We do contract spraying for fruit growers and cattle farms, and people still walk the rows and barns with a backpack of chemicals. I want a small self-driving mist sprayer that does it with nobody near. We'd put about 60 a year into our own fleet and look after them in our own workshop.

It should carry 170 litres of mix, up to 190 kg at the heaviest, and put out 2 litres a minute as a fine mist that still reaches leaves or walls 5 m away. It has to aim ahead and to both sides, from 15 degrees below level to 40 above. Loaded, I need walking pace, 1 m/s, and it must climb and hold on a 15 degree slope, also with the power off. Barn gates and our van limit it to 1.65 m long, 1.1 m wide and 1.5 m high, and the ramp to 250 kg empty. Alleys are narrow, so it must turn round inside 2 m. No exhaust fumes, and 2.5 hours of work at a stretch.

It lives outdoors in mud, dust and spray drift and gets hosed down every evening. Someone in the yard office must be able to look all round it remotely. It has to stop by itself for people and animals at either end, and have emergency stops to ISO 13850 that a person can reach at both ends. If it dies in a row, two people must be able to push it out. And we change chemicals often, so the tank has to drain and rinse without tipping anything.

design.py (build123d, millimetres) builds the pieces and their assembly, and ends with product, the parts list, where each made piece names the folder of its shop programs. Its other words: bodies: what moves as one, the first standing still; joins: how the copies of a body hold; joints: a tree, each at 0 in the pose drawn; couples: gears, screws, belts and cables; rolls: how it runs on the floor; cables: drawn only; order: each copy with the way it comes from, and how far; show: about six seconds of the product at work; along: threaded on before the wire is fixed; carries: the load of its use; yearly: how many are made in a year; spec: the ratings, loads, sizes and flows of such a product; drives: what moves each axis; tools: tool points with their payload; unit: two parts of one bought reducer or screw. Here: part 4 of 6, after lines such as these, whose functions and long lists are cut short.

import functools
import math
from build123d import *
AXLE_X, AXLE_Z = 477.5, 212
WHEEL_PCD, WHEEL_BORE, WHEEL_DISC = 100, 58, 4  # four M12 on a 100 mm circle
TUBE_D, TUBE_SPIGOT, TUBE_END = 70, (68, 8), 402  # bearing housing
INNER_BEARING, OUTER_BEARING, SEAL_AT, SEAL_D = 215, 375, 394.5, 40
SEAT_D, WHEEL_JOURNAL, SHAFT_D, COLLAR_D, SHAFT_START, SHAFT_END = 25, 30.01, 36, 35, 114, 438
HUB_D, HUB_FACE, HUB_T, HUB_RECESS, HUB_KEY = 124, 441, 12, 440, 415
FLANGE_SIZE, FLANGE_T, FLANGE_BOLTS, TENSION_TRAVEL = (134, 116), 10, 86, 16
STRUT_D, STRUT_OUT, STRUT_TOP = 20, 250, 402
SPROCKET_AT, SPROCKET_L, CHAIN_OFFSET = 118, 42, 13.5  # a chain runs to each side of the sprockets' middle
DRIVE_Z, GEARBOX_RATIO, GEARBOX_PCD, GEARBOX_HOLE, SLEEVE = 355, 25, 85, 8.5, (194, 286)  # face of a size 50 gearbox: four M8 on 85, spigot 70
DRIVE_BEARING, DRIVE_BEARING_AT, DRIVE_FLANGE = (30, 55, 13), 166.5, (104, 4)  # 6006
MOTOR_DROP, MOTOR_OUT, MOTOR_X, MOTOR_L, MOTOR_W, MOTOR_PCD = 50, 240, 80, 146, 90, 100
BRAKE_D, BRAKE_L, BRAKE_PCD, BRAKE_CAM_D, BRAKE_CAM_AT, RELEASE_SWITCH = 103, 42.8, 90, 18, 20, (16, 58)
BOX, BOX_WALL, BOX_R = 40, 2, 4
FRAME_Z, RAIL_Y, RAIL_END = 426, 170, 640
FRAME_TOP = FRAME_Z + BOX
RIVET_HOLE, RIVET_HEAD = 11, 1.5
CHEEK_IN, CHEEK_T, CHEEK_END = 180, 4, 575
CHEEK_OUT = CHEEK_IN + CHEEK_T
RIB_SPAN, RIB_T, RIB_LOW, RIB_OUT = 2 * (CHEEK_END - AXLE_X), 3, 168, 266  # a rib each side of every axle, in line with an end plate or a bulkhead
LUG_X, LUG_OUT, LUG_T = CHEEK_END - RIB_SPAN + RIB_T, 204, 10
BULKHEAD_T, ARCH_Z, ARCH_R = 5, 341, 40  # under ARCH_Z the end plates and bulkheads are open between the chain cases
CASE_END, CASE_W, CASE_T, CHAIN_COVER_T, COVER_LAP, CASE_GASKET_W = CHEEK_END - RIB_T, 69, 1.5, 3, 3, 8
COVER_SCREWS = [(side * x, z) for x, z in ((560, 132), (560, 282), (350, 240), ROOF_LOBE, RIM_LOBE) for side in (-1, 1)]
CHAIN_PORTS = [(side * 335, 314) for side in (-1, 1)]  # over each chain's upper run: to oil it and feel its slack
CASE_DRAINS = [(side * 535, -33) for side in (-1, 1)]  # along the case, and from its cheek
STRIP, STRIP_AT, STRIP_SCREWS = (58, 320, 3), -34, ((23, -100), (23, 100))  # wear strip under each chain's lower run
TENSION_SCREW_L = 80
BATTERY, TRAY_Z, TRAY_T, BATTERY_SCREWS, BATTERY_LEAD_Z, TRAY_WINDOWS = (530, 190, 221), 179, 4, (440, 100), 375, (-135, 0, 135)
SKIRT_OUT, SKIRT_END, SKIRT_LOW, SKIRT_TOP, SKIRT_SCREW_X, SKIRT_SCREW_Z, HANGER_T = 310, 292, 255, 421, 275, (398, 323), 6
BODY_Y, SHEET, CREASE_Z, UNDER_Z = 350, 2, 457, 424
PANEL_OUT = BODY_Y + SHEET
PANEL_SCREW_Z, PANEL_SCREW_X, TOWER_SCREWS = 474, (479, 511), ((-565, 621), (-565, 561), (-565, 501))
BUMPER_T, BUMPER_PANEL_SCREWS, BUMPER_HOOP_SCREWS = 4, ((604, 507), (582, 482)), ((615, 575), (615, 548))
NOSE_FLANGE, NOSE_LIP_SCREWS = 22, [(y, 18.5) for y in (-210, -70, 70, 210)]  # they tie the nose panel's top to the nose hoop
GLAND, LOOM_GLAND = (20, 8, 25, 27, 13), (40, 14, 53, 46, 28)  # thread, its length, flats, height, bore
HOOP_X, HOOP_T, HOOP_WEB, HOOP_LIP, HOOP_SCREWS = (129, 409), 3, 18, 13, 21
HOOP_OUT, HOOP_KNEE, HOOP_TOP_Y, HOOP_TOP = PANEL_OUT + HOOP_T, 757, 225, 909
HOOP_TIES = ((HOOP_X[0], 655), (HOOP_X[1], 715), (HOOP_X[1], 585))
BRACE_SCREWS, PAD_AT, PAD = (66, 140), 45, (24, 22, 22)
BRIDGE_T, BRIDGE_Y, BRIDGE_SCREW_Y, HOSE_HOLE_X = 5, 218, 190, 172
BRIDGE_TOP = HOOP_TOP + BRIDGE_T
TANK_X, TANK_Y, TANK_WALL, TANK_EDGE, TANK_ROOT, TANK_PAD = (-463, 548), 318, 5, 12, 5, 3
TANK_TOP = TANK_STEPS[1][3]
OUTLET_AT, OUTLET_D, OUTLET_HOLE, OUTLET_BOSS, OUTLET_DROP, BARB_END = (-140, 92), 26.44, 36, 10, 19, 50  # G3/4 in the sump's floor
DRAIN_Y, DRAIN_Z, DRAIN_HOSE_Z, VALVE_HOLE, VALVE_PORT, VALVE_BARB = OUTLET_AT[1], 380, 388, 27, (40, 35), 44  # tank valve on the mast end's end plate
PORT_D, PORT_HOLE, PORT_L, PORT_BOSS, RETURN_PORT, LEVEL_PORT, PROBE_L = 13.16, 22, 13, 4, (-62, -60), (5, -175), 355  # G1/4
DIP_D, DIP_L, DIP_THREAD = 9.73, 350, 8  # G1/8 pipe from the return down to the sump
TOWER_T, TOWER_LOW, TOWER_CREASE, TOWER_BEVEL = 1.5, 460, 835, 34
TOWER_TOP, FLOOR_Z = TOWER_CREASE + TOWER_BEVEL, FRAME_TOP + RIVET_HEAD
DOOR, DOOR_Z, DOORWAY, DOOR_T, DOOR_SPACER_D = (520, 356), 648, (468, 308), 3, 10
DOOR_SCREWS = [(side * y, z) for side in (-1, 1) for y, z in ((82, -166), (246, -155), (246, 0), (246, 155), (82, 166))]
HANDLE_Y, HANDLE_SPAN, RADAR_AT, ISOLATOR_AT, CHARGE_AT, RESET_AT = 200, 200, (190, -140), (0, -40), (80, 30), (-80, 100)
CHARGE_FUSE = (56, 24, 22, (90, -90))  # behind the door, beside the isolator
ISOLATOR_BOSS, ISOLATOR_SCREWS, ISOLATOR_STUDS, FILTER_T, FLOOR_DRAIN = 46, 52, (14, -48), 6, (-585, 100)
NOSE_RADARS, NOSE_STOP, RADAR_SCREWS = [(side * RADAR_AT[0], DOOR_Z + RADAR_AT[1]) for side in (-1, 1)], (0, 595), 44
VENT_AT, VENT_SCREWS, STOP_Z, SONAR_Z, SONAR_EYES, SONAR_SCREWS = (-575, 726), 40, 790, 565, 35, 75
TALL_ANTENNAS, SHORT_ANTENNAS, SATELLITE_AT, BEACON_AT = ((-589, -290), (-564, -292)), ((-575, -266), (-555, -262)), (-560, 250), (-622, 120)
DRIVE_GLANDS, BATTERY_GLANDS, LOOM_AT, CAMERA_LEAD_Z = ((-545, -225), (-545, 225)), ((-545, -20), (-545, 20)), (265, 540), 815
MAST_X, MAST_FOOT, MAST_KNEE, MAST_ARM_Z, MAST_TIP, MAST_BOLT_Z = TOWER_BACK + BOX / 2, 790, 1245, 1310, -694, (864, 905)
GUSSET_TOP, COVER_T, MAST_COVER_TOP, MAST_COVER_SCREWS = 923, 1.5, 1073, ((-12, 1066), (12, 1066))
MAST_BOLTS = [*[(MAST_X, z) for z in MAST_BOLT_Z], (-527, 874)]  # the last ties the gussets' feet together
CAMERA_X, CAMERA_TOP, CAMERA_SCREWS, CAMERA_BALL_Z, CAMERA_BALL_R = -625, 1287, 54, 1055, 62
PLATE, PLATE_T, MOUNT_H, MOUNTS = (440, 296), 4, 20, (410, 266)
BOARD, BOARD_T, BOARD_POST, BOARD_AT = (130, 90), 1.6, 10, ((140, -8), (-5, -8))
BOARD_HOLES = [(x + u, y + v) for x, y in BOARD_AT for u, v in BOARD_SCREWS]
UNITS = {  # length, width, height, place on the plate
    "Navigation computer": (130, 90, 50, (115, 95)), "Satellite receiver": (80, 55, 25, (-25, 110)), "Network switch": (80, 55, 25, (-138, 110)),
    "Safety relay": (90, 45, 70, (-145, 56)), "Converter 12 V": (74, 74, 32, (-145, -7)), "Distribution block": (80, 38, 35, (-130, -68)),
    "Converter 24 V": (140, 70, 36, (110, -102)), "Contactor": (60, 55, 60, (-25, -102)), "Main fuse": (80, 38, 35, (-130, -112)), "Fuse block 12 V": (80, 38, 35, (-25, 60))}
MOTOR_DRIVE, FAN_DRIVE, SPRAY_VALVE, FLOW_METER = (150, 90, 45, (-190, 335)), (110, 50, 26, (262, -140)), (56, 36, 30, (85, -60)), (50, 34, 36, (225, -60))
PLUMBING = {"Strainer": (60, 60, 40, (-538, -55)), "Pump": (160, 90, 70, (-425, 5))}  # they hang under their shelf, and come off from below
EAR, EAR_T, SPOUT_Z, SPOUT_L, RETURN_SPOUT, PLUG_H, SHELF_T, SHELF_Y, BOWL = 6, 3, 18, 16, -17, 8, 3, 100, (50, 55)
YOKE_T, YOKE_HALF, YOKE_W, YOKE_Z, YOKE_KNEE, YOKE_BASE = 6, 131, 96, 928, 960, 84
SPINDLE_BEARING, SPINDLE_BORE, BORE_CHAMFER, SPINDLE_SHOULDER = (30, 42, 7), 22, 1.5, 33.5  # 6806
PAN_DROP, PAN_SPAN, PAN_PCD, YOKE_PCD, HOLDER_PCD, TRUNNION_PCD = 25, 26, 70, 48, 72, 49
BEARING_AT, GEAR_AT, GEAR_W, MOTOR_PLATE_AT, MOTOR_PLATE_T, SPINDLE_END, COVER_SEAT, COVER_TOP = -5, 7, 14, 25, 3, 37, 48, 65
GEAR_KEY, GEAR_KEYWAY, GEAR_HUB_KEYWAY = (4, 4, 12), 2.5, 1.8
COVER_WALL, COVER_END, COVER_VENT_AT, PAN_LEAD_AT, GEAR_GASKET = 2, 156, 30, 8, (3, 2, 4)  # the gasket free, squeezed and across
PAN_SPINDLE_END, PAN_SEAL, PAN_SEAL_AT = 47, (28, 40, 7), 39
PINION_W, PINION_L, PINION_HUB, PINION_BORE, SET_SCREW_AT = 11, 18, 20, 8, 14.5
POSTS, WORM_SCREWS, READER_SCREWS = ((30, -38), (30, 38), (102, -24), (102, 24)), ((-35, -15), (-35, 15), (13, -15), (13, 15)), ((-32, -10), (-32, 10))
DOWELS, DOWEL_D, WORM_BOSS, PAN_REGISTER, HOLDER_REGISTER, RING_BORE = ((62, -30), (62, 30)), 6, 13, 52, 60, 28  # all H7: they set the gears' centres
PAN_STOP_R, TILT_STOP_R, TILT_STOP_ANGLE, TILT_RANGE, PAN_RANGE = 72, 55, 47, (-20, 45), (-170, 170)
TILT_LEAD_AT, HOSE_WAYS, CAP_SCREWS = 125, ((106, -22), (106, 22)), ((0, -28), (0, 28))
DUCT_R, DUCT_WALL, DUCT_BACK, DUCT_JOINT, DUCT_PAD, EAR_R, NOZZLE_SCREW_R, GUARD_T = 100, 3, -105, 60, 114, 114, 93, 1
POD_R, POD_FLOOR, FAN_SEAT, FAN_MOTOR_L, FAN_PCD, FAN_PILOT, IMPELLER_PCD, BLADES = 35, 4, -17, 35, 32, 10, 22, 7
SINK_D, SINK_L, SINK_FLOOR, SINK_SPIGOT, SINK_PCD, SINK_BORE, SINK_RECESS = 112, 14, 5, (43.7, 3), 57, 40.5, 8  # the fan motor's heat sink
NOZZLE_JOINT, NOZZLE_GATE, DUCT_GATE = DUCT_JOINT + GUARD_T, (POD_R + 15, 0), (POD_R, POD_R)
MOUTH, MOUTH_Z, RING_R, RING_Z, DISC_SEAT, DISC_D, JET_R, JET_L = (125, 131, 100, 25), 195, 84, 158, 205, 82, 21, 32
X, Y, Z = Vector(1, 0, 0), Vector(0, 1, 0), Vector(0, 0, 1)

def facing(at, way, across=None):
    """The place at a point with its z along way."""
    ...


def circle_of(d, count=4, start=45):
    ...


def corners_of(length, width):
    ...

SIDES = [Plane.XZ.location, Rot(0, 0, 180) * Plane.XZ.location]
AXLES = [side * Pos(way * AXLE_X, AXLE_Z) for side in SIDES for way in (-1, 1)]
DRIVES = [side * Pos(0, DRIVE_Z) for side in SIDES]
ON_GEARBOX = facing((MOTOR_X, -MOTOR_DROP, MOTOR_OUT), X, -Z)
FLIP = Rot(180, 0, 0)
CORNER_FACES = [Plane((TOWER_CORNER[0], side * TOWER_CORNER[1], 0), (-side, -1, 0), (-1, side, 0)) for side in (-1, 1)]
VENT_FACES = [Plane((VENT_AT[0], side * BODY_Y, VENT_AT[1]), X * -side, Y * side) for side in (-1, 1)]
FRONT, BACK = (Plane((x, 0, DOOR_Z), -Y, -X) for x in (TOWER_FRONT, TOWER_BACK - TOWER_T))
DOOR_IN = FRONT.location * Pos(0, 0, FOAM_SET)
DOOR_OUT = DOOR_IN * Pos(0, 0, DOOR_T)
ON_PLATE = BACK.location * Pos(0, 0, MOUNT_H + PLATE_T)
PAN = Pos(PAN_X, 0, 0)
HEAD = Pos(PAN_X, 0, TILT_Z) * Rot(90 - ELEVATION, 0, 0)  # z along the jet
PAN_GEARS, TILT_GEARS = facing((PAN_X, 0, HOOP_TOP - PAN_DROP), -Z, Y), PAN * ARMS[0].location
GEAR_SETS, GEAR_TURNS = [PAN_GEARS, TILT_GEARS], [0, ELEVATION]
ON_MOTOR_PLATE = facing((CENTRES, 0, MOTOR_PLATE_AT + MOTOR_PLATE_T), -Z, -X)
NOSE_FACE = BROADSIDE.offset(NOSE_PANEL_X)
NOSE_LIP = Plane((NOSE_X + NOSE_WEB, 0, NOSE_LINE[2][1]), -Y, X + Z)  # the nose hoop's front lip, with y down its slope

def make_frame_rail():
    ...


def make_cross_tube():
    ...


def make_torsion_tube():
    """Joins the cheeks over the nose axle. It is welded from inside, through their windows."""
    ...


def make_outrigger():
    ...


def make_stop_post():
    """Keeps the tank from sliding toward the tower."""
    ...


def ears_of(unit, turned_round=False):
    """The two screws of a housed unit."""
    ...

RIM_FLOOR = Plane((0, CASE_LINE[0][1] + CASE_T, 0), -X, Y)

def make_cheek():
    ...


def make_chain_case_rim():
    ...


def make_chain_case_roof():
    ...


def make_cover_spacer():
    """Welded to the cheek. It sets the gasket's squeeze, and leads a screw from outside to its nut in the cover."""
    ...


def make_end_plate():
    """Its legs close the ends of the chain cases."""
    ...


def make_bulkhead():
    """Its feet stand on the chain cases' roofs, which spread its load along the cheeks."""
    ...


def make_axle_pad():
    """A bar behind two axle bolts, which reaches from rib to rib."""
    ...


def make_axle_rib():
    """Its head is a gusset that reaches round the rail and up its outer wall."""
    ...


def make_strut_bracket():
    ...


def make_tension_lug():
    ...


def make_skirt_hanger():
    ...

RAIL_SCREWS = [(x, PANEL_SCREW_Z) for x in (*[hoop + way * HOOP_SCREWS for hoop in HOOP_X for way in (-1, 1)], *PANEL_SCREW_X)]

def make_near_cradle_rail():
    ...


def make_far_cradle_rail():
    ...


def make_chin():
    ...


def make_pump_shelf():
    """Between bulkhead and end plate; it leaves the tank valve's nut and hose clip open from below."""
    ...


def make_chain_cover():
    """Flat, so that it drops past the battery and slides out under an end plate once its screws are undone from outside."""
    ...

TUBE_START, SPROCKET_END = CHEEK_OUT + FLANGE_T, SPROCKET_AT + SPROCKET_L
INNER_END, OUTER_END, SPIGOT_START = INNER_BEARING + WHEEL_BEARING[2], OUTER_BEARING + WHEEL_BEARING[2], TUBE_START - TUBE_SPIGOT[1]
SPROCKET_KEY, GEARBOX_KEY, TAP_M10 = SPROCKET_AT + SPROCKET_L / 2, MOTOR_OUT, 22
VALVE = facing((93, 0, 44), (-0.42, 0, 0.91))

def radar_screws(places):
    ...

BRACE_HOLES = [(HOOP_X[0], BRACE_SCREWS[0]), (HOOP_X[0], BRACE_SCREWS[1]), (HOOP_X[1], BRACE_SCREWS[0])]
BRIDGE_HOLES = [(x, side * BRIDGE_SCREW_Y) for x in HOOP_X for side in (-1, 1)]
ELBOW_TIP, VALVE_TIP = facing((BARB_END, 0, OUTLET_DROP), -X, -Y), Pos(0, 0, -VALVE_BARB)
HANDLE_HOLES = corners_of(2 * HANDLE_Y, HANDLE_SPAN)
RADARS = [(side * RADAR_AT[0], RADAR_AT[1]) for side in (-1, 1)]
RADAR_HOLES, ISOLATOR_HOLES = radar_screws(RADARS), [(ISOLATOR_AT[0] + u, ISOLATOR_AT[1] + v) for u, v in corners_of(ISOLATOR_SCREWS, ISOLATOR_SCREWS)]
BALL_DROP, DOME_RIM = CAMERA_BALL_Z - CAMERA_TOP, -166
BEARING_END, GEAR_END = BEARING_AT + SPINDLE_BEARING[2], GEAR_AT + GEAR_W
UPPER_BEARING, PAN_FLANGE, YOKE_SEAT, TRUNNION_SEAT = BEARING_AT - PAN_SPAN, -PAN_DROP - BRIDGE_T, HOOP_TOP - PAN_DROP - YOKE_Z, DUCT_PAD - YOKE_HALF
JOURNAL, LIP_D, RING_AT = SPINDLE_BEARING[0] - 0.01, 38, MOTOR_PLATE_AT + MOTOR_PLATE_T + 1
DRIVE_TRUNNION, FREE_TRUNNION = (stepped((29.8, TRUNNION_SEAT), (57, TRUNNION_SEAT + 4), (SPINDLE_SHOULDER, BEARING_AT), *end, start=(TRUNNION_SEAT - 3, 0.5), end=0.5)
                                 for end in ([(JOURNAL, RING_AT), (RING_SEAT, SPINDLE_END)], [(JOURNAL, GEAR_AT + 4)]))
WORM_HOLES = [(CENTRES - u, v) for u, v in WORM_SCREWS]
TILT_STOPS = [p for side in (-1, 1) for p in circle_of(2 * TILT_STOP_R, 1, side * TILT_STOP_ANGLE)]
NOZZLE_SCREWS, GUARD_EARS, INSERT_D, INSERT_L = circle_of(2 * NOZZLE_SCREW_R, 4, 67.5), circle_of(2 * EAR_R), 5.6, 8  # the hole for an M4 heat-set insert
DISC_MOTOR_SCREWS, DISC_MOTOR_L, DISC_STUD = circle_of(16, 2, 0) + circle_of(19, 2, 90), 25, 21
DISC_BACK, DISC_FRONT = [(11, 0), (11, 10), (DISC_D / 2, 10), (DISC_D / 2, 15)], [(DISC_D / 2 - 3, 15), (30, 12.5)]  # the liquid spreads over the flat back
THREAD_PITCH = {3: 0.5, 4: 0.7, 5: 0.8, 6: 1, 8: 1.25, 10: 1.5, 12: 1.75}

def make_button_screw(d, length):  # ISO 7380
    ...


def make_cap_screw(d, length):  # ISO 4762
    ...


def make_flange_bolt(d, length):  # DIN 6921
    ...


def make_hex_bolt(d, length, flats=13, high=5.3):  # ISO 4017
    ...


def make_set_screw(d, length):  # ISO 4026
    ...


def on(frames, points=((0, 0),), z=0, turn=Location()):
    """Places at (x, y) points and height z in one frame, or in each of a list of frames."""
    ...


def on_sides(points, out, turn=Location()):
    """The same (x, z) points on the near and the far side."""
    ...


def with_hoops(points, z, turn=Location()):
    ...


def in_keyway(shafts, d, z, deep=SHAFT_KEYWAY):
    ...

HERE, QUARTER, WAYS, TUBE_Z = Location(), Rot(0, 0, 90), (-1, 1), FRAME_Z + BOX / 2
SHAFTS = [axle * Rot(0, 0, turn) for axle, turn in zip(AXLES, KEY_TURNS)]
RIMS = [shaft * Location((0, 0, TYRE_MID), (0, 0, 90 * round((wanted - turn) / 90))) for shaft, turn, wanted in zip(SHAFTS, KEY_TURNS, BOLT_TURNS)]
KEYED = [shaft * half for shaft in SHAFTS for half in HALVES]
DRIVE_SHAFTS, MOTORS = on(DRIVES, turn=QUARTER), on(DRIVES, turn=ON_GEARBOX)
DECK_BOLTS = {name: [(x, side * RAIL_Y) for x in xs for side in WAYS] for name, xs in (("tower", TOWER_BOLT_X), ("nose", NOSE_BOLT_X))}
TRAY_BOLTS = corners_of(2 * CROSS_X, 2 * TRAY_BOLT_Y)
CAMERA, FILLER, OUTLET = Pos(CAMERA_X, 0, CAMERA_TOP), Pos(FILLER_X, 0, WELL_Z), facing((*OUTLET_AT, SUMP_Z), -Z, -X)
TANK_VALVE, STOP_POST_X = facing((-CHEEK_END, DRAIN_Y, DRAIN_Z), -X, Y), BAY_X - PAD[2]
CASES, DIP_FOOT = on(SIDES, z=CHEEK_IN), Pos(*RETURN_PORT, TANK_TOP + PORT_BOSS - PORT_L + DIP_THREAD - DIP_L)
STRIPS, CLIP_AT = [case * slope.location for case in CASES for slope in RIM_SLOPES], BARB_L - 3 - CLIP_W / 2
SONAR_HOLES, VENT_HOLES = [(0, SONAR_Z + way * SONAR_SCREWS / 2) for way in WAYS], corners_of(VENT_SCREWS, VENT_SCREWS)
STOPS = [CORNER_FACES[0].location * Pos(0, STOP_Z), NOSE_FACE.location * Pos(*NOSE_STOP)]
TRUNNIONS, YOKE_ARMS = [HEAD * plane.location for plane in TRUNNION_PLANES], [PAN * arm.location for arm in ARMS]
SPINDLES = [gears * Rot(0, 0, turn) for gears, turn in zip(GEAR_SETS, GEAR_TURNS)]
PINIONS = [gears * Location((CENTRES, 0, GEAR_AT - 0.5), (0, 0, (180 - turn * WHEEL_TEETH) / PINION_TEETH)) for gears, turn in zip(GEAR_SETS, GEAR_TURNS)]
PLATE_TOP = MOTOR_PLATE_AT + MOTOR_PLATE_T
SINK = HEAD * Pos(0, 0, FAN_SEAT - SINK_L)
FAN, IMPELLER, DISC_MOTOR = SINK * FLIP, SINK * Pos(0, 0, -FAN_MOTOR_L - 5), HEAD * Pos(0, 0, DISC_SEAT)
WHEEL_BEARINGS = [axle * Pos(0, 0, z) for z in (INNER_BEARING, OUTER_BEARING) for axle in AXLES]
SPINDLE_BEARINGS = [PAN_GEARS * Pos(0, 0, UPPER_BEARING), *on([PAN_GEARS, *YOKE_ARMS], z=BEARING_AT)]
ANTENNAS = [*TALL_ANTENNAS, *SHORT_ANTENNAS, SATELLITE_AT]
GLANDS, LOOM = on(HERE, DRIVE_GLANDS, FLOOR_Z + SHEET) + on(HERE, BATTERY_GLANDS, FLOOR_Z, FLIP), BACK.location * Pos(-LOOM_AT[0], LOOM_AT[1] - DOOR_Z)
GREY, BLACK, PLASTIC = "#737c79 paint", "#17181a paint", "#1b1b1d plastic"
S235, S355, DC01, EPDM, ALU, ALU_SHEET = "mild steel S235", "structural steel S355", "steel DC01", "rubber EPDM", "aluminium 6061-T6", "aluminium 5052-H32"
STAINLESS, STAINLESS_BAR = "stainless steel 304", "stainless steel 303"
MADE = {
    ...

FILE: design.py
    "Atomiser disc": ("acetal (POM)", "white plastic", on(DISC_MOTOR, z=DISC_MOTOR_L)),
}

# Screws: standard, thread, length, places
BUTTON, CAP, GRUB, HEX, FLANGED = "ISO7380", "ISO4762", "ISO4026", "ISO4017", "DIN6921"
SCREWS = {
    "Axle bolt": (FLANGED, 10, 25, on(AXLES, corners_of(FLANGE_BOLTS, FLANGE_BOLTS), TUBE_START)),
    "Strut bolt": (FLANGED, 10, 20, on(AXLES, turn=facing((0, STRUT_TOP + CHEEK_T - AXLE_Z, STRUT_OUT), Y, X))),
    "Hub bolt": (FLANGED, 10, 20, on(SHAFTS, z=HUB_RECESS + CHEEK_T)),
    "Wheel bolt": (FLANGED, 12, 20, on(SHAFTS, circle_of(WHEEL_PCD, 4, 0), HUB_FACE + WHEEL_DISC)),

    "Tension screw": (HEX, 8, TENSION_SCREW_L, on(MADE["Tension lug"][2], z=AXLE_X - TUBE_D / 2 - LUG_X - TENSION_SCREW_L, turn=FLIP)),
    "Pinion set screw": (GRUB, 4, 6, on(PINIONS, turn=facing((9, 0, SET_SCREW_AT), X, Z))),
    "Gearbox screw": (CAP, 8, 20, on(DRIVES, circle_of(GEARBOX_PCD), CHEEK_IN - DRIVE_FLANGE[1], FLIP)),
    "Motor screw": (CAP, 6, 20, on(MOTORS, circle_of(MOTOR_PCD), 10)),
    "Brake screw": (CAP, 5, 50, on(MOTORS, circle_of(BRAKE_PCD, 3, 90), MOTOR_L + BRAKE_L)),
    "Encoder screw": (BUTTON, 3, 8, on(MOTORS, circle_of(56, 2, 0), MOTOR_L + BRAKE_L + 2)),
    "Motor drive screw": (BUTTON, 4, 8, on(SIDES, ears_of(MOTOR_DRIVE), CHEEK_OUT + EAR_T)),
    "Strip screw": (BUTTON, 4, 12, on(STRIPS, STRIP_SCREWS, turn=FLIP)),
    "Chain cover screw": (CAP, 6, 80, on(SIDES, COVER_SCREWS, CHEEK_OUT)),
    "Battery screw": (BUTTON, 8, 16, on(HERE, corners_of(*BATTERY_SCREWS), TRAY_Z - TRAY_T, FLIP)),
    "Tray screw": (BUTTON, 8, 25, on(HERE, TRAY_BOLTS, FRAME_Z - RIVET_HEAD - TRAY_T, FLIP)),
    "Skirt screw": (BUTTON, 6, 10, on(SIDES, [(way * SKIRT_SCREW_X, z) for way in WAYS for z in SKIRT_SCREW_Z], SKIRT_OUT)),
    "Plumbing screw": (BUTTON, 4, 8, on(HERE, [p for unit in PLUMBING.values() for p in ears_of(unit, True)], ARCH_Z - EAR_T, FLIP)),
    "Tower screw": (BUTTON, 8, 20, on(HERE, DECK_BOLTS["tower"], FLOOR_Z + SHEET)),
    "Nose screw": (BUTTON, 8, 20, on(HERE, DECK_BOLTS["nose"], FLOOR_Z + SHEET)),
    "Nose lip screw": (BUTTON, 6, 10, on(NOSE_LIP, NOSE_LIP_SCREWS)),
    "Panel screw": (BUTTON, 6, 12, on_sides([*RAIL_SCREWS[4:], *TOWER_SCREWS], PANEL_OUT)),
    "Hoop screw": (BUTTON, 6, 16, on_sides(RAIL_SCREWS[:4], HOOP_OUT)),
    "Bumper screw": (BUTTON, 6, 16, on_sides(BUMPER_PANEL_SCREWS + BUMPER_HOOP_SCREWS, PANEL_OUT + BUMPER_T)),
    "Brace screw": (BUTTON, 6, 10, with_hoops(BRACE_HOLES, SHEET)),
    "Bridge screw": (BUTTON, 6, 12, on(HERE, BRIDGE_HOLES, BRIDGE_TOP)),
    "Fan drive screw": (BUTTON, 4, 8, on(HERE, ears_of(FAN_DRIVE), HOOP_TOP - EAR_T, FLIP)),
    "Spray valve screw": (BUTTON, 4, 8, on(HERE, ears_of(SPRAY_VALVE, True), BRIDGE_TOP + EAR_T)),
    "Flow meter screw": (BUTTON, 4, 8, on(HERE, ears_of(FLOW_METER, True), HOOP_TOP - EAR_T, FLIP)),
    "Mount screw": (BUTTON, 6, 8, on(BACK, corners_of(*MOUNTS), -TOWER_T, FLIP)),
    "Plate screw": (BUTTON, 6, 10, on(ON_PLATE, corners_of(*MOUNTS))),
    "Unit screw": (BUTTON, 4, 8, on(ON_PLATE, [p for unit in UNITS.values() for p in ears_of(unit)], EAR_T)),
    "Board screw": (BUTTON, 3, 8, on(ON_PLATE, BOARD_HOLES, BOARD_POST + BOARD_T)),
    "Vent screw": (BUTTON, 4, 20, on(VENT_FACES, VENT_HOLES, 1)),
    "Sonar screw": (BUTTON, 4, 10, on(CORNER_FACES, SONAR_HOLES)),
    "Radar screw": (BUTTON, 4, 10, on(DOOR_IN, RADAR_HOLES, turn=FLIP) + on(NOSE_FACE, radar_screws(NOSE_RADARS), -SHEET, FLIP)),
    "Isolator screw": (BUTTON, 4, 10, on(DOOR_OUT, ISOLATOR_HOLES)),
    "Charge fuse screw": (BUTTON, 4, 12, on(DOOR_OUT, ears_of(CHARGE_FUSE))),
    "Handle screw": (BUTTON, 6, 12, on(DOOR_IN, HANDLE_HOLES, turn=FLIP)),
    "Door screw": (BUTTON, 6, 16, on(DOOR_OUT, DOOR_SCREWS)),
    "Mast bolt": (CAP, 6, 55, on(SIDES[0], MAST_BOLTS, BOX / 2 + HOOP_T)),
    "Mast cover screw": (BUTTON, 3, 5, on(MADE["Mast cover"][2], MAST_COVER_SCREWS, COVER_T)),
    "Camera screw": (BUTTON, 5, 16, on(CAMERA, corners_of(CAMERA_SCREWS, CAMERA_SCREWS), MAST_ARM_Z - BOX / 2 - CAMERA_TOP)),
    "Pan housing screw": (BUTTON, 5, 10, on(PAN_GEARS, circle_of(PAN_PCD, 4, 0), PAN_FLANGE - 5, FLIP)),
    "Yoke screw": (BUTTON, 5, 12, on(PAN, circle_of(YOKE_PCD), YOKE_Z + YOKE_T)),
    "Pedestal screw": (BUTTON, 4, 8, on(PAN, CAP_SCREWS, YOKE_Z + YOKE_T + 3)),
    "Trunnion screw": (BUTTON, 4, 12, on(TRUNNIONS, circle_of(TRUNNION_PCD), TRUNNION_SEAT + 4)),
    "Holder screw": (BUTTON, 4, 10, on(YOKE_ARMS, circle_of(HOLDER_PCD), BEARING_END + 2)),
    "Worm motor screw": (BUTTON, 4, 8, on(GEAR_SETS, WORM_HOLES, MOTOR_PLATE_AT, FLIP)),
    "Reader screw": (BUTTON, 3, 12, on(GEAR_SETS, READER_SCREWS, PLATE_TOP + 8)),
    "Gear cover screw": (BUTTON, 4, 10, on(GEAR_SETS, POSTS, COVER_SEAT + 3)),
    "Heat sink screw": (BUTTON, 4, 12, on(SINK, circle_of(SINK_PCD), SINK_RECESS, FLIP)),
    "Fan motor screw": (BUTTON, 4, 10, on(SINK, circle_of(FAN_PCD), SINK_FLOOR)),
    "Impeller screw": (BUTTON, 4, 10, on(IMPELLER, circle_of(IMPELLER_PCD), turn=FLIP)),
    "Guard screw": (BUTTON, 4, 8, on(HEAD, GUARD_EARS, DUCT_BACK - GUARD_T, FLIP)),
    "Nozzle screw": (BUTTON, 4, 10, on(HEAD, NOZZLE_SCREWS, NOZZLE_JOINT + DUCT_WALL)),
    "Disc motor screw": (BUTTON, 3, 8, on(HEAD, DISC_MOTOR_SCREWS, DISC_SEAT - POD_FLOOR, FLIP)),
}
FITTED_DRY = ("Tension screw", "Vent screw", "Mast bolt", "Camera screw", "Sonar screw", "Reader screw", "Board screw", "Strip screw", "Charge fuse screw")  # with lock nuts, or beside plastics that thread lock cracks


def threads(d, low, high, points=((0, 0),), frame=HERE, male=False, pitch=None):
    return [{"male": male, "d": d, "pitch": pitch or THREAD_PITCH[d], "from": list((frame * Pos(x, y, low)).position), "to": list((frame * Pos(x, y, high)).position)} for x, y in points]


def unit(name, material, finish, grams, *tapped, **words):
    return {"bought": name, "material": material, "finish": finish, "grams": grams, **({"threads": sum(tapped, [])} if tapped else {}), **words}


def standard(name, stainless=False):
    return {"bought": name, **({"material": STAINLESS, "finish": "stainless steel"} if stainless else {})}


def screw_entry(name):
    kind, d, length, _ = SCREWS[name]
    lock = "" if name in FITTED_DRY else " with thread lock"
    if kind != FLANGED:
        return standard(f"{kind} M{d}x{length}{lock}", stainless=kind == BUTTON or name == "Chain cover screw")
    return unit(f"hex flange bolt M{d} x {length}, class 8.8, zinc plated, DIN 6921{lock}", "steel", "zinc steel", {10: 28, 12: 41}[d], threads(d, -length, -2 * THREAD_PITCH[d], male=True))


def circlip(name, grams):
    return unit(name, "spring steel", "blackened steel", grams, flexible=True)


# Bought pieces: entry, places
WHEEL, GEARBOX = "pneumatic wheel 16x6.50-8, bar tread, steel rim, 4 bolts on 100, 280 kg", "hypoid right-angle gearbox 25:1, hollow shaft 25, 130 N m, 195 N m at starts and stops, radial load 3.5 kN, 90 %"
MOTOR, BRAKE = "brushless servo motor 48 V 1.2 kW, 3000 rpm, 3.8 N m, Hall sensors, frame 90, IP65", "enclosed spring-applied brake 5 N m, 24 V, bore 14, 103 x 42.8, with latching hand release and a two-channel release switch, IP66"
ENCODER, WORM = "sealed hollow-shaft encoder 1024 lines, 5 V, bore 14, IP67", "self-locking worm gear motor 24 V 15 W with suppression, 10 rpm, 3.5 N m, 8 mm D shaft"
DOME, LID = "pan and tilt dome camera 12 V 20 W, IP66, with motors, encoders and slip ring", "tank lid 120 with seal, spin-weld ring, non-return breather and filler basket"
FAN_MOTOR, ATOMISER = "brushless outrunner motor 6235, 48 V 750 W, 160 KV, sealed", "sealed brushless outrunner motor 28 x 25, 48 V 90 W, 240 KV, M6 shaft"
WHEEL_RACE, SPINDLE_RACE = "deep groove ball bearing 6206-2RS, 30 x 62 x 16", "deep groove ball bearing 6806-2RS, 30 x 42 x 7, stainless"
DRIVE_RACE, PARALLEL_KEY = "deep groove ball bearing 6006-2RS, 30 x 55 x 13", "parallel key DIN6885 A 8 x 7 x 40, steel C45"
RESET_BUTTON = "industrial push button 22 mm, momentary, flush, lit 24 V, IP65"
STOP_BUTTON, BEACON = "emergency stop button 22 mm, 40 mm head, twist release", "LED beacon 24 V 2 W, M12 x 1.5 stem, IP66"
SMA, G18, G14, G34, FINE = dict(pitch=0.706), dict(pitch=0.907), dict(pitch=1.337), dict(pitch=1.814), dict(pitch=1.5)
IN_TOWER = {
    "Navigation computer": ("fanless navigation computer 12 V 25 W with inertial unit, CAN and Ethernet", "aluminium", "#26282b paint", 780),
    "Satellite receiver": ("dual-band RTK satellite receiver 12 V 3 W", "aluminium", "aluminium", 140),
    "Network switch": ("Ethernet switch with LTE and Wi-Fi radio, 12 V 6 W", "aluminium", "#26282b paint", 160),
    "Safety relay": ("configurable safety relay 24 V 5 W, PL e, eight two-channel inputs, monitored manual reset, six safe outputs", "PA6", "#e8b514 plastic", 260),
    "Converter 12 V": ("DC-DC converter 48 V to 12 V, 240 W, fused", "aluminium", "aluminium", 320),
    "Distribution block": ("two-pole distribution block 80 V with two 50 A and one 30 A fused outlets and signal terminals", "PA6", "black plastic", 150),
    "Converter 24 V": ("DC-DC converter 48 V to 24 V, 360 W, fused", "aluminium", "aluminium", 620),
    "Contactor": ("DC contactor 80 V 150 A, 24 V coil, with precharge resistor", "PA6", "black plastic", 380),
    "Main fuse": ("fuse 125 A 80 V in a two-pole holder with minus bar and branches fused at 10 A and 7.5 A", "PA6", "black plastic", 180),
    "Fuse block 12 V": ("two-pole fuse block 12 V with five 4 A outlets and signal terminals", "PA6", "black plastic", 90)}
BOUGHT = {
    "Rivet nut": (unit("blind rivet nut M8, flat head, sheet 0.5-3, steel", "steel", "zinc steel", 6.7, threads(8, -16.5, -8.5)),
                  on(HERE, DECK_BOLTS["tower"] + DECK_BOLTS["nose"], FRAME_TOP) + on(HERE, TRAY_BOLTS, FRAME_Z, FLIP)),
    "Rail plug": (unit("ribbed plug for 40 x 40 x 2 tube", "LDPE", "black plastic", 9), [facing((RAIL_END, side * RAIL_Y, TUBE_Z), X, Y) for side in WAYS]),
    "Cradle nut": (standard("CLINCH M6"), on_sides(RAIL_SCREWS, BODY_Y - SHEET, FLIP)),
    "Panel nut": (standard("CLINCH M6"), on_sides(BUMPER_PANEL_SCREWS, BODY_Y, FLIP)),
    "Nose hoop nut": (standard("CLINCH M6"), on_sides(BUMPER_HOOP_SCREWS, BODY_Y, FLIP)),
    "Nose panel nut": (standard("CLINCH M6"), on(NOSE_LIP, NOSE_LIP_SCREWS, -2 * SHEET, FLIP)),
    "Chain cover nut": (standard("CLINCH M6"), on(CASES, COVER_SCREWS, -CASE_W - CHAIN_COVER_T, FLIP)),
    "Strip nut": (standard("ISO10511 M4", stainless=True), on(STRIPS, STRIP_SCREWS, CASE_T + STRIP[2])),
    "Tower nut": (standard("CLINCH M6"), on_sides(TOWER_SCREWS, BODY_Y - TOWER_T, FLIP) + on(FRONT, DOOR_SCREWS, -TOWER_T, FLIP)),
    "Hoop nut": (standard("CLINCH M6"), [place for x in HOOP_X for place in with_hoops([(x, s) for s in BRACE_SCREWS], -HOOP_T, FLIP)
                                         + on(HERE, [(x, side * BRIDGE_SCREW_Y) for side in WAYS], HOOP_TOP - HOOP_T, FLIP)]),
    "Tension nut": (standard("ISO4032 M8"), on(MADE["Tension lug"][2], z=-RIB_T, turn=FLIP)),
    "Wheel bearing outer ring": (unit(WHEEL_RACE, "bearing steel 100Cr6", "steel", 130), WHEEL_BEARINGS),
    "Wheel bearing inner ring": (unit(WHEEL_RACE, "bearing steel 100Cr6", "steel", 70), WHEEL_BEARINGS),
    "Bearing circlip": (circlip("bore circlip DIN 472 62 x 2, groove 65 x 2.15", 11), on(AXLES, z=OUTER_END) + on(AXLES, z=OUTER_BEARING - 2)),
    "Drive bearing outer ring": (unit(DRIVE_RACE, "bearing steel 100Cr6", "steel", 72), on(DRIVES, z=DRIVE_BEARING_AT)),
    "Drive bearing inner ring": (unit(DRIVE_RACE, "bearing steel 100Cr6", "steel", 44), on(DRIVES, z=DRIVE_BEARING_AT)),
    "Shaft seal": (unit("rotary shaft seal 40 x 62 x 7, type AS, nbr", "rubber NBR", "black rubber", 27), on(AXLES, z=SEAL_AT)),
    "Hub key": (unit(PARALLEL_KEY, "steel C45", "steel", 16.8), in_keyway(KEYED, SEAT_D, HUB_KEY)),
    "Sprocket key": (unit(PARALLEL_KEY, "steel C45", "steel", 16.8), in_keyway(KEYED + DRIVE_SHAFTS, SEAT_D, SPROCKET_KEY)),
    "Gearbox key": (unit(PARALLEL_KEY, "steel C45", "steel", 16.8), in_keyway(DRIVE_SHAFTS, SEAT_D, GEARBOX_KEY)),
    "Sprocket circlip": (circlip("shaft circlip DIN 471 25 x 1.2, groove 23.9 x 1.3", 1.9), on(SHAFTS + DRIVE_SHAFTS, z=SPROCKET_AT - 1.25)),
    "Gearbox circlip": (circlip("shaft circlip DIN 471 25 x 1.2, groove 23.9 x 1.3", 1.9), on(DRIVE_SHAFTS, z=SLEEVE[1] + 0.05)),
    "Wheel sprocket": (unit("sprocket 10B-1, 29 teeth, bore 25 H7 with two keyways, hardened teeth", "steel C45", "blackened steel", 1490),
                       [shaft * Pos(0, 0, SPROCKET_KEY) * turn for shaft, turn in zip(SHAFTS, (FLIP, HERE) * 2)]),
    "Drive sprocket": (unit("double sprocket for two 10B-1 chains, 13 teeth, bore 25 with keyway, hardened teeth", "steel C45", "blackened steel", 540), on(DRIVE_SHAFTS, z=SPROCKET_KEY)),
    "Chain": (unit("roller chain 10B-1, 84 pitches with connecting link", "steel", "blackened steel", 1260),
              [drive * Location((0, 0, SPROCKET_KEY - way * CHAIN_OFFSET), (0, 90 - 90 * way, 0)) for drive in DRIVES for way in WAYS]),
    "Gearbox case": (unit(GEARBOX, "aluminium", "#2a2d30 paint", 2900, threads(8, CHEEK_OUT, CHEEK_OUT + 16, circle_of(GEARBOX_PCD)), threads(6, -12, 0, circle_of(MOTOR_PCD), ON_GEARBOX)), DRIVES),
    "Gearbox output": (unit(GEARBOX, "steel", "steel", 1100), DRIVE_SHAFTS),
    "Gearbox input": (unit(GEARBOX, "steel", "steel", 300), MOTORS),
    "Motor stator": (unit(MOTOR, "aluminium", BLACK, 2900, threads(5, MOTOR_L - 10, MOTOR_L, circle_of(BRAKE_PCD, 3, 90))), MOTORS),
    "Motor rotor": (unit(MOTOR, "steel", "steel", 1300), MOTORS),
    "Brake body": (unit(BRAKE, "steel", "zinc steel", 1460, threads(3, BRAKE_L - 8, BRAKE_L, circle_of(56, 2, 0))), on(MOTORS, z=MOTOR_L)),
    "Brake release switch": (unit(BRAKE, "PBT-GF30", "black plastic", 10), on(MOTORS, z=MOTOR_L)),
    "Brake disc": (unit(BRAKE, "steel", "blackened steel", 144), on(MOTORS, z=MOTOR_L)),
    "Motor encoder": (unit(ENCODER, "aluminium", BLACK, 60), on(MOTORS, z=MOTOR_L + BRAKE_L)),
    "Motor encoder disc": (unit(ENCODER, "acetal (POM)", "black plastic", 9), on(MOTORS, z=MOTOR_L + BRAKE_L)),
    "Motor drive": (unit("sealed servo drive 48 V, 35 A, 70 A peak, CAN, brake output, safe torque off, safe direction and limited speed", "aluminium", BLACK, 850), on(SIDES, [MOTOR_DRIVE[3]], CHEEK_OUT)),
    "Battery": (unit("lithium iron phosphate battery 51.2 V 80 Ah with management board, cell protection, thermistors and a 150 A fuse at its plus terminal, IP65", "aluminium", BLACK, 35200,
                     threads(8, 0, 16, corners_of(*BATTERY_SCREWS))), on(HERE, z=TRAY_Z)),
    "Rim": (unit(WHEEL, "steel", "#b4b1ac paint", 2000), RIMS),
    "Tyre": (unit(WHEEL, "rubber", "#1c1b1a rubber", 4000), [rim * turn for rim, turn in zip(RIMS, (HERE, FLIP) * 2)]),
    "Tyre valve": (unit(WHEEL, "rubber", "black rubber", 10), on(RIMS, turn=Rot(0, 0, 45) * VALVE)),
    "Strainer": (unit("suction strainer 80 mesh with screwed bowl, push-in ports for 10 mm tube", "PP", "black plastic", 180), [facing((*PLUMBING["Strainer"][3], ARCH_Z), -Z, Y)]),
    "Pump": (unit("sealed diaphragm pump 24 V 60 W, 5 l/min, 6 bar, continuous duty, with pressure switch", "PP", "black plastic", 1300), [facing((*PLUMBING["Pump"][3], ARCH_Z), -Z, Y)]),
    "Flow meter": (unit("turbine flow meter 0.3 to 6 l/min, 5 V pulse output, push-in ports for 6 mm tube with swivel outlet, IP65", "acetal (POM)", "#3b3d40 plastic", 60), [facing((*FLOW_METER[3], HOOP_TOP), -Z, Y)]),
    "Outlet boss": (unit("spin-weld boss G3/4", "HDPE", "white plastic", 12, threads(OUTLET_D, -TANK_WALL, OUTLET_BOSS, **G34)), [OUTLET]),
    "Outlet elbow": (unit("hose elbow G3/4 with seal, for 16 mm bore", "PP", "black plastic", 25, threads(OUTLET_D, -PORT_L, 0, male=True, **G34)), on(OUTLET, z=OUTLET_BOSS)),
    "Tank valve": (unit("three-way ball valve on a G3/4 bulkhead, with inlet barb, drain spout and push-in port for 10 mm tube", "PP", "black plastic", 130, threads(OUTLET_D, -18, 0, male=True, **G34)), [TANK_VALVE]),
    "Bulkhead nut": (unit("G3/4 back nut", "PP", "black plastic", 8, threads(OUTLET_D, 0, 9, **G34)), on(TANK_VALVE, z=-RIB_T, turn=FLIP)),
    "Tank hose": (unit("reinforced chemical hose 16 x 22, 400 long", EPDM, "black rubber", 90), [Pos(0, DRAIN_Y, 0)]),
    "Hose clip": (unit("worm-drive hose clip 16 to 27 x 9, DIN 3017, stainless", STAINLESS, "stainless steel", 15),
                  on(OUTLET * Pos(0, 0, OUTLET_BOSS) * ELBOW_TIP, z=CLIP_AT) + on(TANK_VALVE * VALVE_TIP, z=CLIP_AT, turn=Rot(0, 180, 0))),
    "Lid ring": (unit(LID, "HDPE", "white plastic", 70), [FILLER]),
    "Lid": (unit(LID, "PP", "white plastic", 75), [FILLER]),
    "Filler basket": (unit(LID, "PP", "white plastic", 60), [FILLER]),
    "Return elbow": (unit("push-in elbow G1/4 with seal, tapped G1/8 inside, for 10 mm tube", "acetal (POM)", "#3b3d40 plastic", 14, threads(PORT_D, -PORT_L, 0, male=True, **G14),
                          threads(DIP_D, -PORT_L, DIP_THREAD + 2 - PORT_L, **G18)), on(HERE, [RETURN_PORT], TANK_TOP + PORT_BOSS)),
    "Dip pipe": (unit("pipe nipple G1/8 x 350, with thread sealant", "stainless steel 316", "stainless steel", 125, threads(DIP_D, 0, DIP_THREAD + 2, male=True, **G18),
                      threads(DIP_D, DIP_L - DIP_THREAD - 2, DIP_L, male=True, **G18)), [DIP_FOOT]),
    "Eductor": (unit("tank mixing eductor, nozzle 2.5 mm, on an elbow G1/8", "PP", "black plastic", 12, threads(DIP_D, -2, DIP_THREAD, **G18)), [DIP_FOOT]),
    "Level sensor": (unit("capacitive level probe 355 mm, G1/4 with seal, 5 V", "PP", "#3b3d40 plastic", 90, threads(PORT_D, -PORT_L, 0, male=True, **G14)), on(HERE, [LEVEL_PORT], TANK_TOP + PORT_BOSS)),
    "Port boss": (unit("spin-weld boss G1/4", "HDPE", "white plastic", 6, threads(PORT_D, -10, PORT_BOSS, **G14)), on(HERE, [RETURN_PORT, LEVEL_PORT], TANK_TOP)),
    "Spray valve": (unit("three-way solenoid valve 24 V 8 W for pulsing at 10 Hz, with 2 bar bypass regulator, FKM seals", "PP", "#3b3d40 plastic", 210), on(HERE, [SPRAY_VALVE[3]], BRIDGE_TOP, QUARTER)),
    "Fan drive": (unit("sealed two-channel brushless speed controller 48 V, 40 A and 6 A, CAN", "aluminium", "#8c2a2a paint", 190), on(HERE, [FAN_DRIVE[3]], HOOP_TOP, FLIP)),
    **{name: (unit(*entry), on(ON_PLATE, [UNITS[name][3]])) for name, entry in IN_TOWER.items()},
    "Rubber mount": (unit("rubber mount 20 x 20, M6 both ends", "rubber NR", "black rubber", 18, threads(6, 0, 7.5), threads(6, MOUNT_H - 7.5, MOUNT_H)), on(BACK, corners_of(*MOUNTS))),
    "Board standoff": (unit("hexagon standoff M3 x 10, male and female", "brass", "nickel", 2, threads(3, -6, 0, male=True), threads(3, 2.5, BOARD_POST)), on(ON_PLATE, BOARD_HOLES)),
    "Gland": (unit("cable gland M20 x 1.5, cable 7 to 13 mm, nylon, IP68", "PA6", "black plastic", 13, threads(GLAND[0], -GLAND[1], 0, male=True, **FINE)), GLANDS),
    "Gland nut": (unit("lock nut M20 x 1.5", "PA6", "black plastic", 2, threads(GLAND[0], 0, 6, **FINE)), on(GLANDS, z=-SHEET, turn=FLIP)),
    "Loom gland": (unit("cable gland M40 x 1.5 with a seal for nine cables, nylon, IP66", "PA6", "black plastic", 80, threads(LOOM_GLAND[0], -LOOM_GLAND[1], 0, male=True, **FINE)), [LOOM]),
    "Loom gland nut": (unit("lock nut M40 x 1.5", "PA6", "black plastic", 10, threads(LOOM_GLAND[0], 0, 9.5, **FINE)), on(LOOM, z=-TOWER_T, turn=FLIP)),
    "Door spacer": (unit("round spacer M6 x 4, bore 6.4, outside 10", "aluminium", "aluminium", 0.5), on(FRONT, DOOR_SCREWS)),
    "Grommet": (unit("open grommet, hole 40, bore 30, panel 5", EPDM, "black rubber", 6, flexible=True), on(MADE["Bulkhead"][2][1], [(0, BATTERY_LEAD_Z), (-DRAIN_Y, DRAIN_HOSE_Z)], BULKHEAD_T)),
    "Case drain": (unit("duckbill drain grommet, hole 14, panel 1.5", "rubber NBR", "black rubber", 1.5, flexible=True), on([case * RIM_FLOOR.location for case in CASES], CASE_DRAINS)),
    "Chain plug": (unit("blanking grommet, hole 40, panel 4", "rubber NBR", "black rubber", 7, flexible=True), on(SIDES, CHAIN_PORTS, CHEEK_OUT)),
    "Cap plug": (unit("sealing blanking grommet, hole 16, panel 1.5", EPDM, "#737c79 rubber", 1, flexible=True), on(HERE, DECK_BOLTS["tower"], TOWER_TOP)),
    "Floor drain": (unit("duckbill drain grommet, hole 14, panel 2", EPDM, "black rubber", 1.5, flexible=True), on(HERE, [FLOOR_DRAIN], FLOOR_Z + SHEET)),
    "Hoop tie": (unit("cable tie 4.8 x 200, black, UV-stable", "PA6", "black plastic", 1.2, flexible=True), [Location((x, -HOOP_OUT, z), (0, 0, 180)) for x, z in HOOP_TIES]),
    "Mast grommet": (unit("sealing grommet, hole 14, bore 6, panel 1.5", EPDM, "black rubber", 1, flexible=True), on(BACK, [(0, CAMERA_LEAD_Z - DOOR_Z)])),
    "Bridge grommet": (unit("open grommet, hole 14, bore 8, panel 5", EPDM, "black rubber", 1, flexible=True), on(HERE, [(HOSE_HOLE_X, SPRAY_VALVE[3][1])], BRIDGE_TOP)),
    "Yoke grommet": (unit("sealing grommet, hole 14, bore 5, panel 6", EPDM, "black rubber", 1, flexible=True), on(TILT_GEARS, [(TILT_LEAD_AT, 0)])),
    "Hose grommet": (unit("open grommet, hole 22, bore 16, panel 6", EPDM, "black rubber", 2, flexible=True), on(YOKE_ARMS[1], HOSE_WAYS[:1])),
    "Pan lead grommet": (unit("sealing grommet, hole 14, bore 6, panel 2", EPDM, "black rubber", 1, flexible=True), on(PAN_GEARS, turn=facing((COVER_END, 0, PAN_LEAD_AT), X, Y))),
    "Cover vent": (unit("snap-in membrane vent, hole 14, panel 2, IP67", "TPE", "black rubber", 1, flexible=True), on(GEAR_SETS, turn=facing((COVER_END, 0, COVER_VENT_AT), X, Y))),
    "Pan seal": (unit("rotary shaft seal 28 x 40 x 7, type AS, nbr", "rubber NBR", "black rubber", 9), on(PAN_GEARS, z=PAN_SEAL_AT)),
    "Trunnion plug": (unit("push-in sealing plug for a 22 mm hole", EPDM, "black rubber", 2), on(TRUNNIONS[0], z=SPINDLE_END)),
    "Vent filter": (unit("fan filter 50 with gasket and pleated water-repellent membrane, IP55", "PP", "white plastic", 9), on(VENT_FACES, z=-TOWER_T - FILTER_T)),
    "Vent fan": (unit("sealed brushless fan 50 x 50 x 10, 24 V 1.5 W, with captive M4 lock nuts", "PBT-GF30", "black plastic", 22, threads(4, 0, 10, VENT_HOLES)), on(VENT_FACES, z=-TOWER_T - FILTER_T - 10)),
    "Sonar": (unit("ultrasonic range sensor 5 V, 4 m, with panel gasket, IP67", "ABS", "black plastic", 60, threads(4, -10, 0, [(0, z - SONAR_Z) for _, z in SONAR_HOLES])), on(CORNER_FACES, [(0, SONAR_Z)], -TOWER_T)),
    "Stop button": (unit(STOP_BUTTON, "PA6", "#e8b514 plastic", 20, threads(22, -13, 0, male=True, **FINE)), on(STOPS, z=2)),
    "Stop button head": (unit(STOP_BUTTON, "PA6", "#c8381e plastic", 18), on(STOPS, z=2)),
    "Stop contacts": (unit("sealed contact block 2 NC with M22 clamping ring, IP67", "PA6", "black plastic", 30, threads(22, -12, 0, **FINE)), on(STOPS[0], z=-TOWER_T) + on(STOPS[1], z=-SHEET)),
    "Reset button": (unit(RESET_BUTTON, "PA6", "black plastic", 12, threads(22, -13, 0, male=True, **FINE)), on(DOOR_OUT, [RESET_AT])),
    "Reset button head": (unit(RESET_BUTTON, "PC", "#1f5fbf plastic", 2.5), on(DOOR_OUT, [RESET_AT])),
    "Reset contacts": (unit("contact block 1 NO and 24 V LED with M22 clamping ring", "PA6", "black plastic", 30, threads(22, -12, 0, **FINE)), on(DOOR_IN, [RESET_AT])),
    "Isolator": (unit("battery isolator switch 60 V 200 A, rear mounted with gasket, M8 studs", "PA6", "black plastic", 230, threads(4, -8, 0, corners_of(ISOLATOR_SCREWS, ISOLATOR_SCREWS))), on(DOOR_IN, [ISOLATOR_AT])),

    "Charge socket": (unit("charging socket 60 V 25 A with a pilot contact that the plug opens, and cap, IP67", "PA6", "black plastic", 45, threads(22, -20, 0, male=True, **FINE)), on(DOOR_OUT, [CHARGE_AT])),
    "Panel lock nut": (unit("lock nut M22 x 1.5", "PA6", "black plastic", 3, threads(22, 0, 5, **FINE)), on(DOOR_IN, [CHARGE_AT], turn=FLIP)),
    "Charge fuse": (unit("fuse 25 A 80 V in a covered holder", "PA6", "black plastic", 45), on(DOOR_IN, [CHARGE_FUSE[3]], turn=FLIP)),
    "Charge fuse nut": (standard("ISO10511 M4", stainless=True), on(DOOR_IN, ears_of(CHARGE_FUSE), -EAR_T, FLIP)),
    "Radar": (unit("obstacle radar 12 V 2 W, CAN, two stop contacts for its protective field, with gasket, IP67", "PBT-GF30", "black plastic", 90, threads(4, 0, 10, radar_screws([(0, 0)]))), on(DOOR_OUT, RADARS) + on(NOSE_FACE, NOSE_RADARS)),
    "Handle": (unit("bow handle 200 mm, M6", "aluminium", BLACK, 190, threads(6, 0, 13, [(0, way * HANDLE_SPAN / 2) for way in WAYS])), on(DOOR_OUT, [(side * HANDLE_Y, 0) for side in WAYS])),
    "Tall antenna": (unit("rod antenna 215 mm, SMA bulkhead", "TPU", "black plastic", 28, threads(6.35, -8, 0, male=True, **SMA)), on(HERE, TALL_ANTENNAS, TOWER_TOP)),
    "Short antenna": (unit("rod antenna 165 mm, SMA bulkhead", "TPU", "black plastic", 24, threads(6.35, -8, 0, male=True, **SMA)), on(HERE, SHORT_ANTENNAS, TOWER_TOP)),
    "Satellite antenna": (unit("active helix antenna for GNSS L1 and L2 on a stalk, 144 mm, SMA bulkhead, IP67", "ASA", "black plastic", 45, threads(6.35, -8, 0, male=True, **SMA)), on(HERE, [SATELLITE_AT], TOWER_TOP)),
    "Antenna nut": (unit("SMA bulkhead nut 1/4-36", "brass", "brass", 0.4, threads(6.35, 0, 2, **SMA)), on(HERE, ANTENNAS, TOWER_TOP - TOWER_T, FLIP)),
    "Beacon base": (unit(BEACON, "PC", "black plastic", 35, threads(12, -12, 0, male=True, pitch=1.5)), on(HERE, [BEACON_AT], TOWER_TOP)),
    "Beacon lens": (unit(BEACON, "PC", "#b9b6b0 plastic", 20), on(HERE, [BEACON_AT], TOWER_TOP)),
    "Beacon nut": (unit("lock nut M12 x 1.5", "brass", "nickel", 8, threads(12, 0, 6, pitch=1.5)), on(HERE, [BEACON_AT], TOWER_TOP - TOWER_T, FLIP)),
    "Mast nut": (standard("ISO7040 M6", stainless=True), on(SIDES[0], MAST_BOLTS, -BOX / 2 - HOOP_T, FLIP)),
    "Mast plug": (unit("ribbed plug for 40 x 40 x 2 tube", "LDPE", "black plastic", 9), [facing((MAST_X, 0, MAST_FOOT), -Z, X)]),
    "Mast cap": (unit("end cap for 40 x 40 tube", "LDPE", "#2b2f31 plastic", 12), [facing((MAST_TIP, 0, MAST_ARM_Z), -X, Z)]),
    "Camera housing": (unit(DOME, "aluminium", "#eeeae2 paint", 1300), [CAMERA]),
    "Camera fork": (unit(DOME, "PC", "#141415 plastic", 450), [CAMERA]),
    "Camera ball": (unit(DOME, "PC", "#141415 plastic", 550), on(CAMERA, z=BALL_DROP)),
    "Camera nut": (standard("ISO7040 M5", stainless=True), on(CAMERA, corners_of(CAMERA_SCREWS, CAMERA_SCREWS), -5, FLIP)),
    "Spindle bearing outer ring": (unit(SPINDLE_RACE, "stainless steel 420", "steel", 16), SPINDLE_BEARINGS),
    "Spindle bearing inner ring": (unit(SPINDLE_RACE, "stainless steel 420", "steel", 10), SPINDLE_BEARINGS),
    "Housing circlip": (circlip("spiral retaining ring without lugs, bore 42, wall 3.25, for a DIN 472 groove 44.5 x 1.85", 5.4), on(PAN_GEARS, z=UPPER_BEARING - 1.75) + on(YOKE_ARMS, z=BEARING_AT - 1.75)),
    "Cable bush": (unit("push-in rubber cable bush for a 22 mm hole, bore 20", EPDM, "black rubber", 1.5),
                   [*on(PAN_GEARS, z=PAN_SPINDLE_END), PAN * Pos(0, 0, YOKE_Z + YOKE_T), *on(TRUNNIONS[1], z=FREE_TRUNNION[-1][1])]),
    "Gear key": (unit("parallel key DIN6885 A 4 x 4 x 12, steel C45", "steel C45", "steel", 1.4), in_keyway(SPINDLES, SPINDLE_BEARING[0], GEAR_AT + GEAR_W / 2, GEAR_KEYWAY)),
    "Gear circlip": (circlip("shaft circlip DIN 471 30 x 1.5, groove 28.6 x 1.6", 3.3), on(SPINDLES, z=GEAR_END + 0.05) + on(TRUNNIONS[1], z=GEAR_AT + 0.05)),
    "Pan standoff": (unit("hexagon standoff M4 x 50, male and female", "stainless steel 303", "steel", 16, threads(4, -6, 0, male=True), threads(4, 40, 50)), on(PAN_GEARS, POSTS, -PAN_DROP)),
    "Tilt standoff": (unit("hexagon standoff M4 x 25, male and female", "stainless steel 303", "steel", 8, threads(4, -6, 0, male=True), threads(4, 15, 25)), on(TILT_GEARS, POSTS)),
    "Pan dowel": (standard("ISO2338 6x60", stainless=True), on(PAN_GEARS, DOWELS, PAN_FLANGE)),
    "Tilt dowel": (standard("ISO2338 6x35", stainless=True), on(TILT_GEARS, DOWELS, -YOKE_T)),
    "Gear cover standoff": (unit("hexagon standoff M4 x 20, male and female", "stainless steel 303", "steel", 6, threads(4, -8, 0, male=True), threads(4, 10, 20)), on(GEAR_SETS, POSTS, PLATE_TOP)),
    "Worm motor": (unit(WORM, "zinc", "zinc steel", 370, threads(4, -6, 0, WORM_SCREWS)), on(GEAR_SETS, turn=ON_MOTOR_PLATE)),
    "Worm motor shaft": (unit(WORM, "steel", "steel", 20), on(PINIONS, z=PLATE_TOP - GEAR_AT + 0.5, turn=FLIP)),
    "Encoder ring": (unit("magnetic ring for an absolute encoder, bore 28", "stainless steel 430", "steel", 45), on(SPINDLES, z=RING_AT)),
    "Encoder reader": (unit("absolute ring encoder read head, 14 bit, 5 V, PWM output", "PC", "black plastic", 8), on(GEAR_SETS, z=PLATE_TOP)),
    "Stop pin": (unit("hexagon standoff M5 x 10, male and female, with thread lock", "stainless steel 303", "steel", 4, threads(5, -6, 0, male=True)),
                    [PAN * Pos(0, -PAN_STOP_R, BRIDGE_TOP), PAN * Pos(PAN_STOP_R, 0, YOKE_Z) * FLIP, *on(YOKE_ARMS[1], TILT_STOPS, -YOKE_T, FLIP)]),
    "Duct insert": (unit("heat-set insert M4 x 8, 6.3 over its knurl, for a 5.6 hole", "brass", "brass", 1, threads(4, -INSERT_L, 0)),
                    on(TRUNNIONS, circle_of(TRUNNION_PCD), TRUNNION_SEAT) + on(HEAD, GUARD_EARS, DUCT_BACK, FLIP) + on(HEAD, NOZZLE_SCREWS, DUCT_JOINT) + on(HEAD, circle_of(SINK_PCD), FAN_SEAT, FLIP)),
    "Fan motor stator": (unit(FAN_MOTOR, "aluminium", BLACK, 220, threads(4, 0, 8, circle_of(FAN_PCD))), [FAN]),
    "Fan motor rotor": (unit(FAN_MOTOR, "steel", BLACK, 140, threads(4, FAN_MOTOR_L - 6, FAN_MOTOR_L, circle_of(IMPELLER_PCD))), [FAN]),
    "Disc motor stator": (unit(ATOMISER, "aluminium", BLACK, 32, threads(3, 0, 6, DISC_MOTOR_SCREWS)), [DISC_MOTOR]),
    "Disc motor rotor": (unit(ATOMISER, "steel", BLACK, 22, threads(6, DISC_MOTOR_L + 8, DISC_MOTOR_L + DISC_STUD, male=True)), [DISC_MOTOR]),
    "Disc nut": (standard("ISO7040 M6", stainless=True), on(DISC_MOTOR, z=DISC_MOTOR_L + DISC_FRONT[-1][1])),
    "Feed jet": (unit("bulkhead jet M6, bore 2, for 6 mm tube", "stainless steel 316", "stainless steel", 7, threads(6, -14, 0, male=True)), on(DISC_MOTOR, [(0, -JET_R)])),
    "Jet nut": (standard("ISO7040 M6", stainless=True), on(DISC_MOTOR, [(0, -JET_R)], -POD_FLOOR, FLIP)),
}
AT = {name: row[-1] for table in (MADE, SCREWS, BOUGHT) for name, row in table.items()}


def placed(name, piece):
    return [place * piece for place in AT[name]]


def screws(name):
    kind, d, length, _ = SCREWS[name]
    return placed(name, {BUTTON: make_button_screw, CAP: make_cap_screw, GRUB: make_set_screw, HEX: make_hex_bolt, FLANGED: make_flange_bolt}[kind](d, length))


if __name__ == "__main__":
    assembly = Compound(children=[
        *placed("Frame rail", make_frame_rail()),  # Frame rail
        *placed("Cross tube", make_cross_tube()),  # Cross tube
        *placed("Torsion tube", make_torsion_tube()),  # Torsion tube
        *placed("Outrigger", make_outrigger()),  # Outrigger
        *placed("Cheek", make_cheek()),  # Cheek
        *placed("Chain case rim", make_chain_case_rim()),  # Chain case rim
        *placed("Chain case roof", make_chain_case_roof()),  # Chain case roof
        *placed("Cover spacer", make_cover_spacer()),  # Cover spacer
        *placed("End plate", make_end_plate()),  # End plate
        *placed("Bulkhead", make_bulkhead()),  # Bulkhead
        *placed("Axle pad", make_axle_pad()),  # Axle pad
        *placed("Axle rib", make_axle_rib()),  # Axle rib
        *placed("Strut bracket", make_strut_bracket()),  # Strut bracket
        *placed("Tension lug", make_tension_lug()),  # Tension lug
        *placed("Skirt hanger", make_skirt_hanger()),  # Skirt hanger
        *placed("Near cradle rail", make_near_cradle_rail()),  # Near cradle rail
        *placed("Far cradle rail", make_far_cradle_rail()),  # Far cradle rail
        *placed("Chin", make_chin()),  # Chin
        *placed("Pump shelf", make_pump_shelf()),  # Pump shelf
        *placed("Stop post", make_stop_post()),  # Stop post
        *placed("Chain cover", make_chain_cover()),  # Chain cover
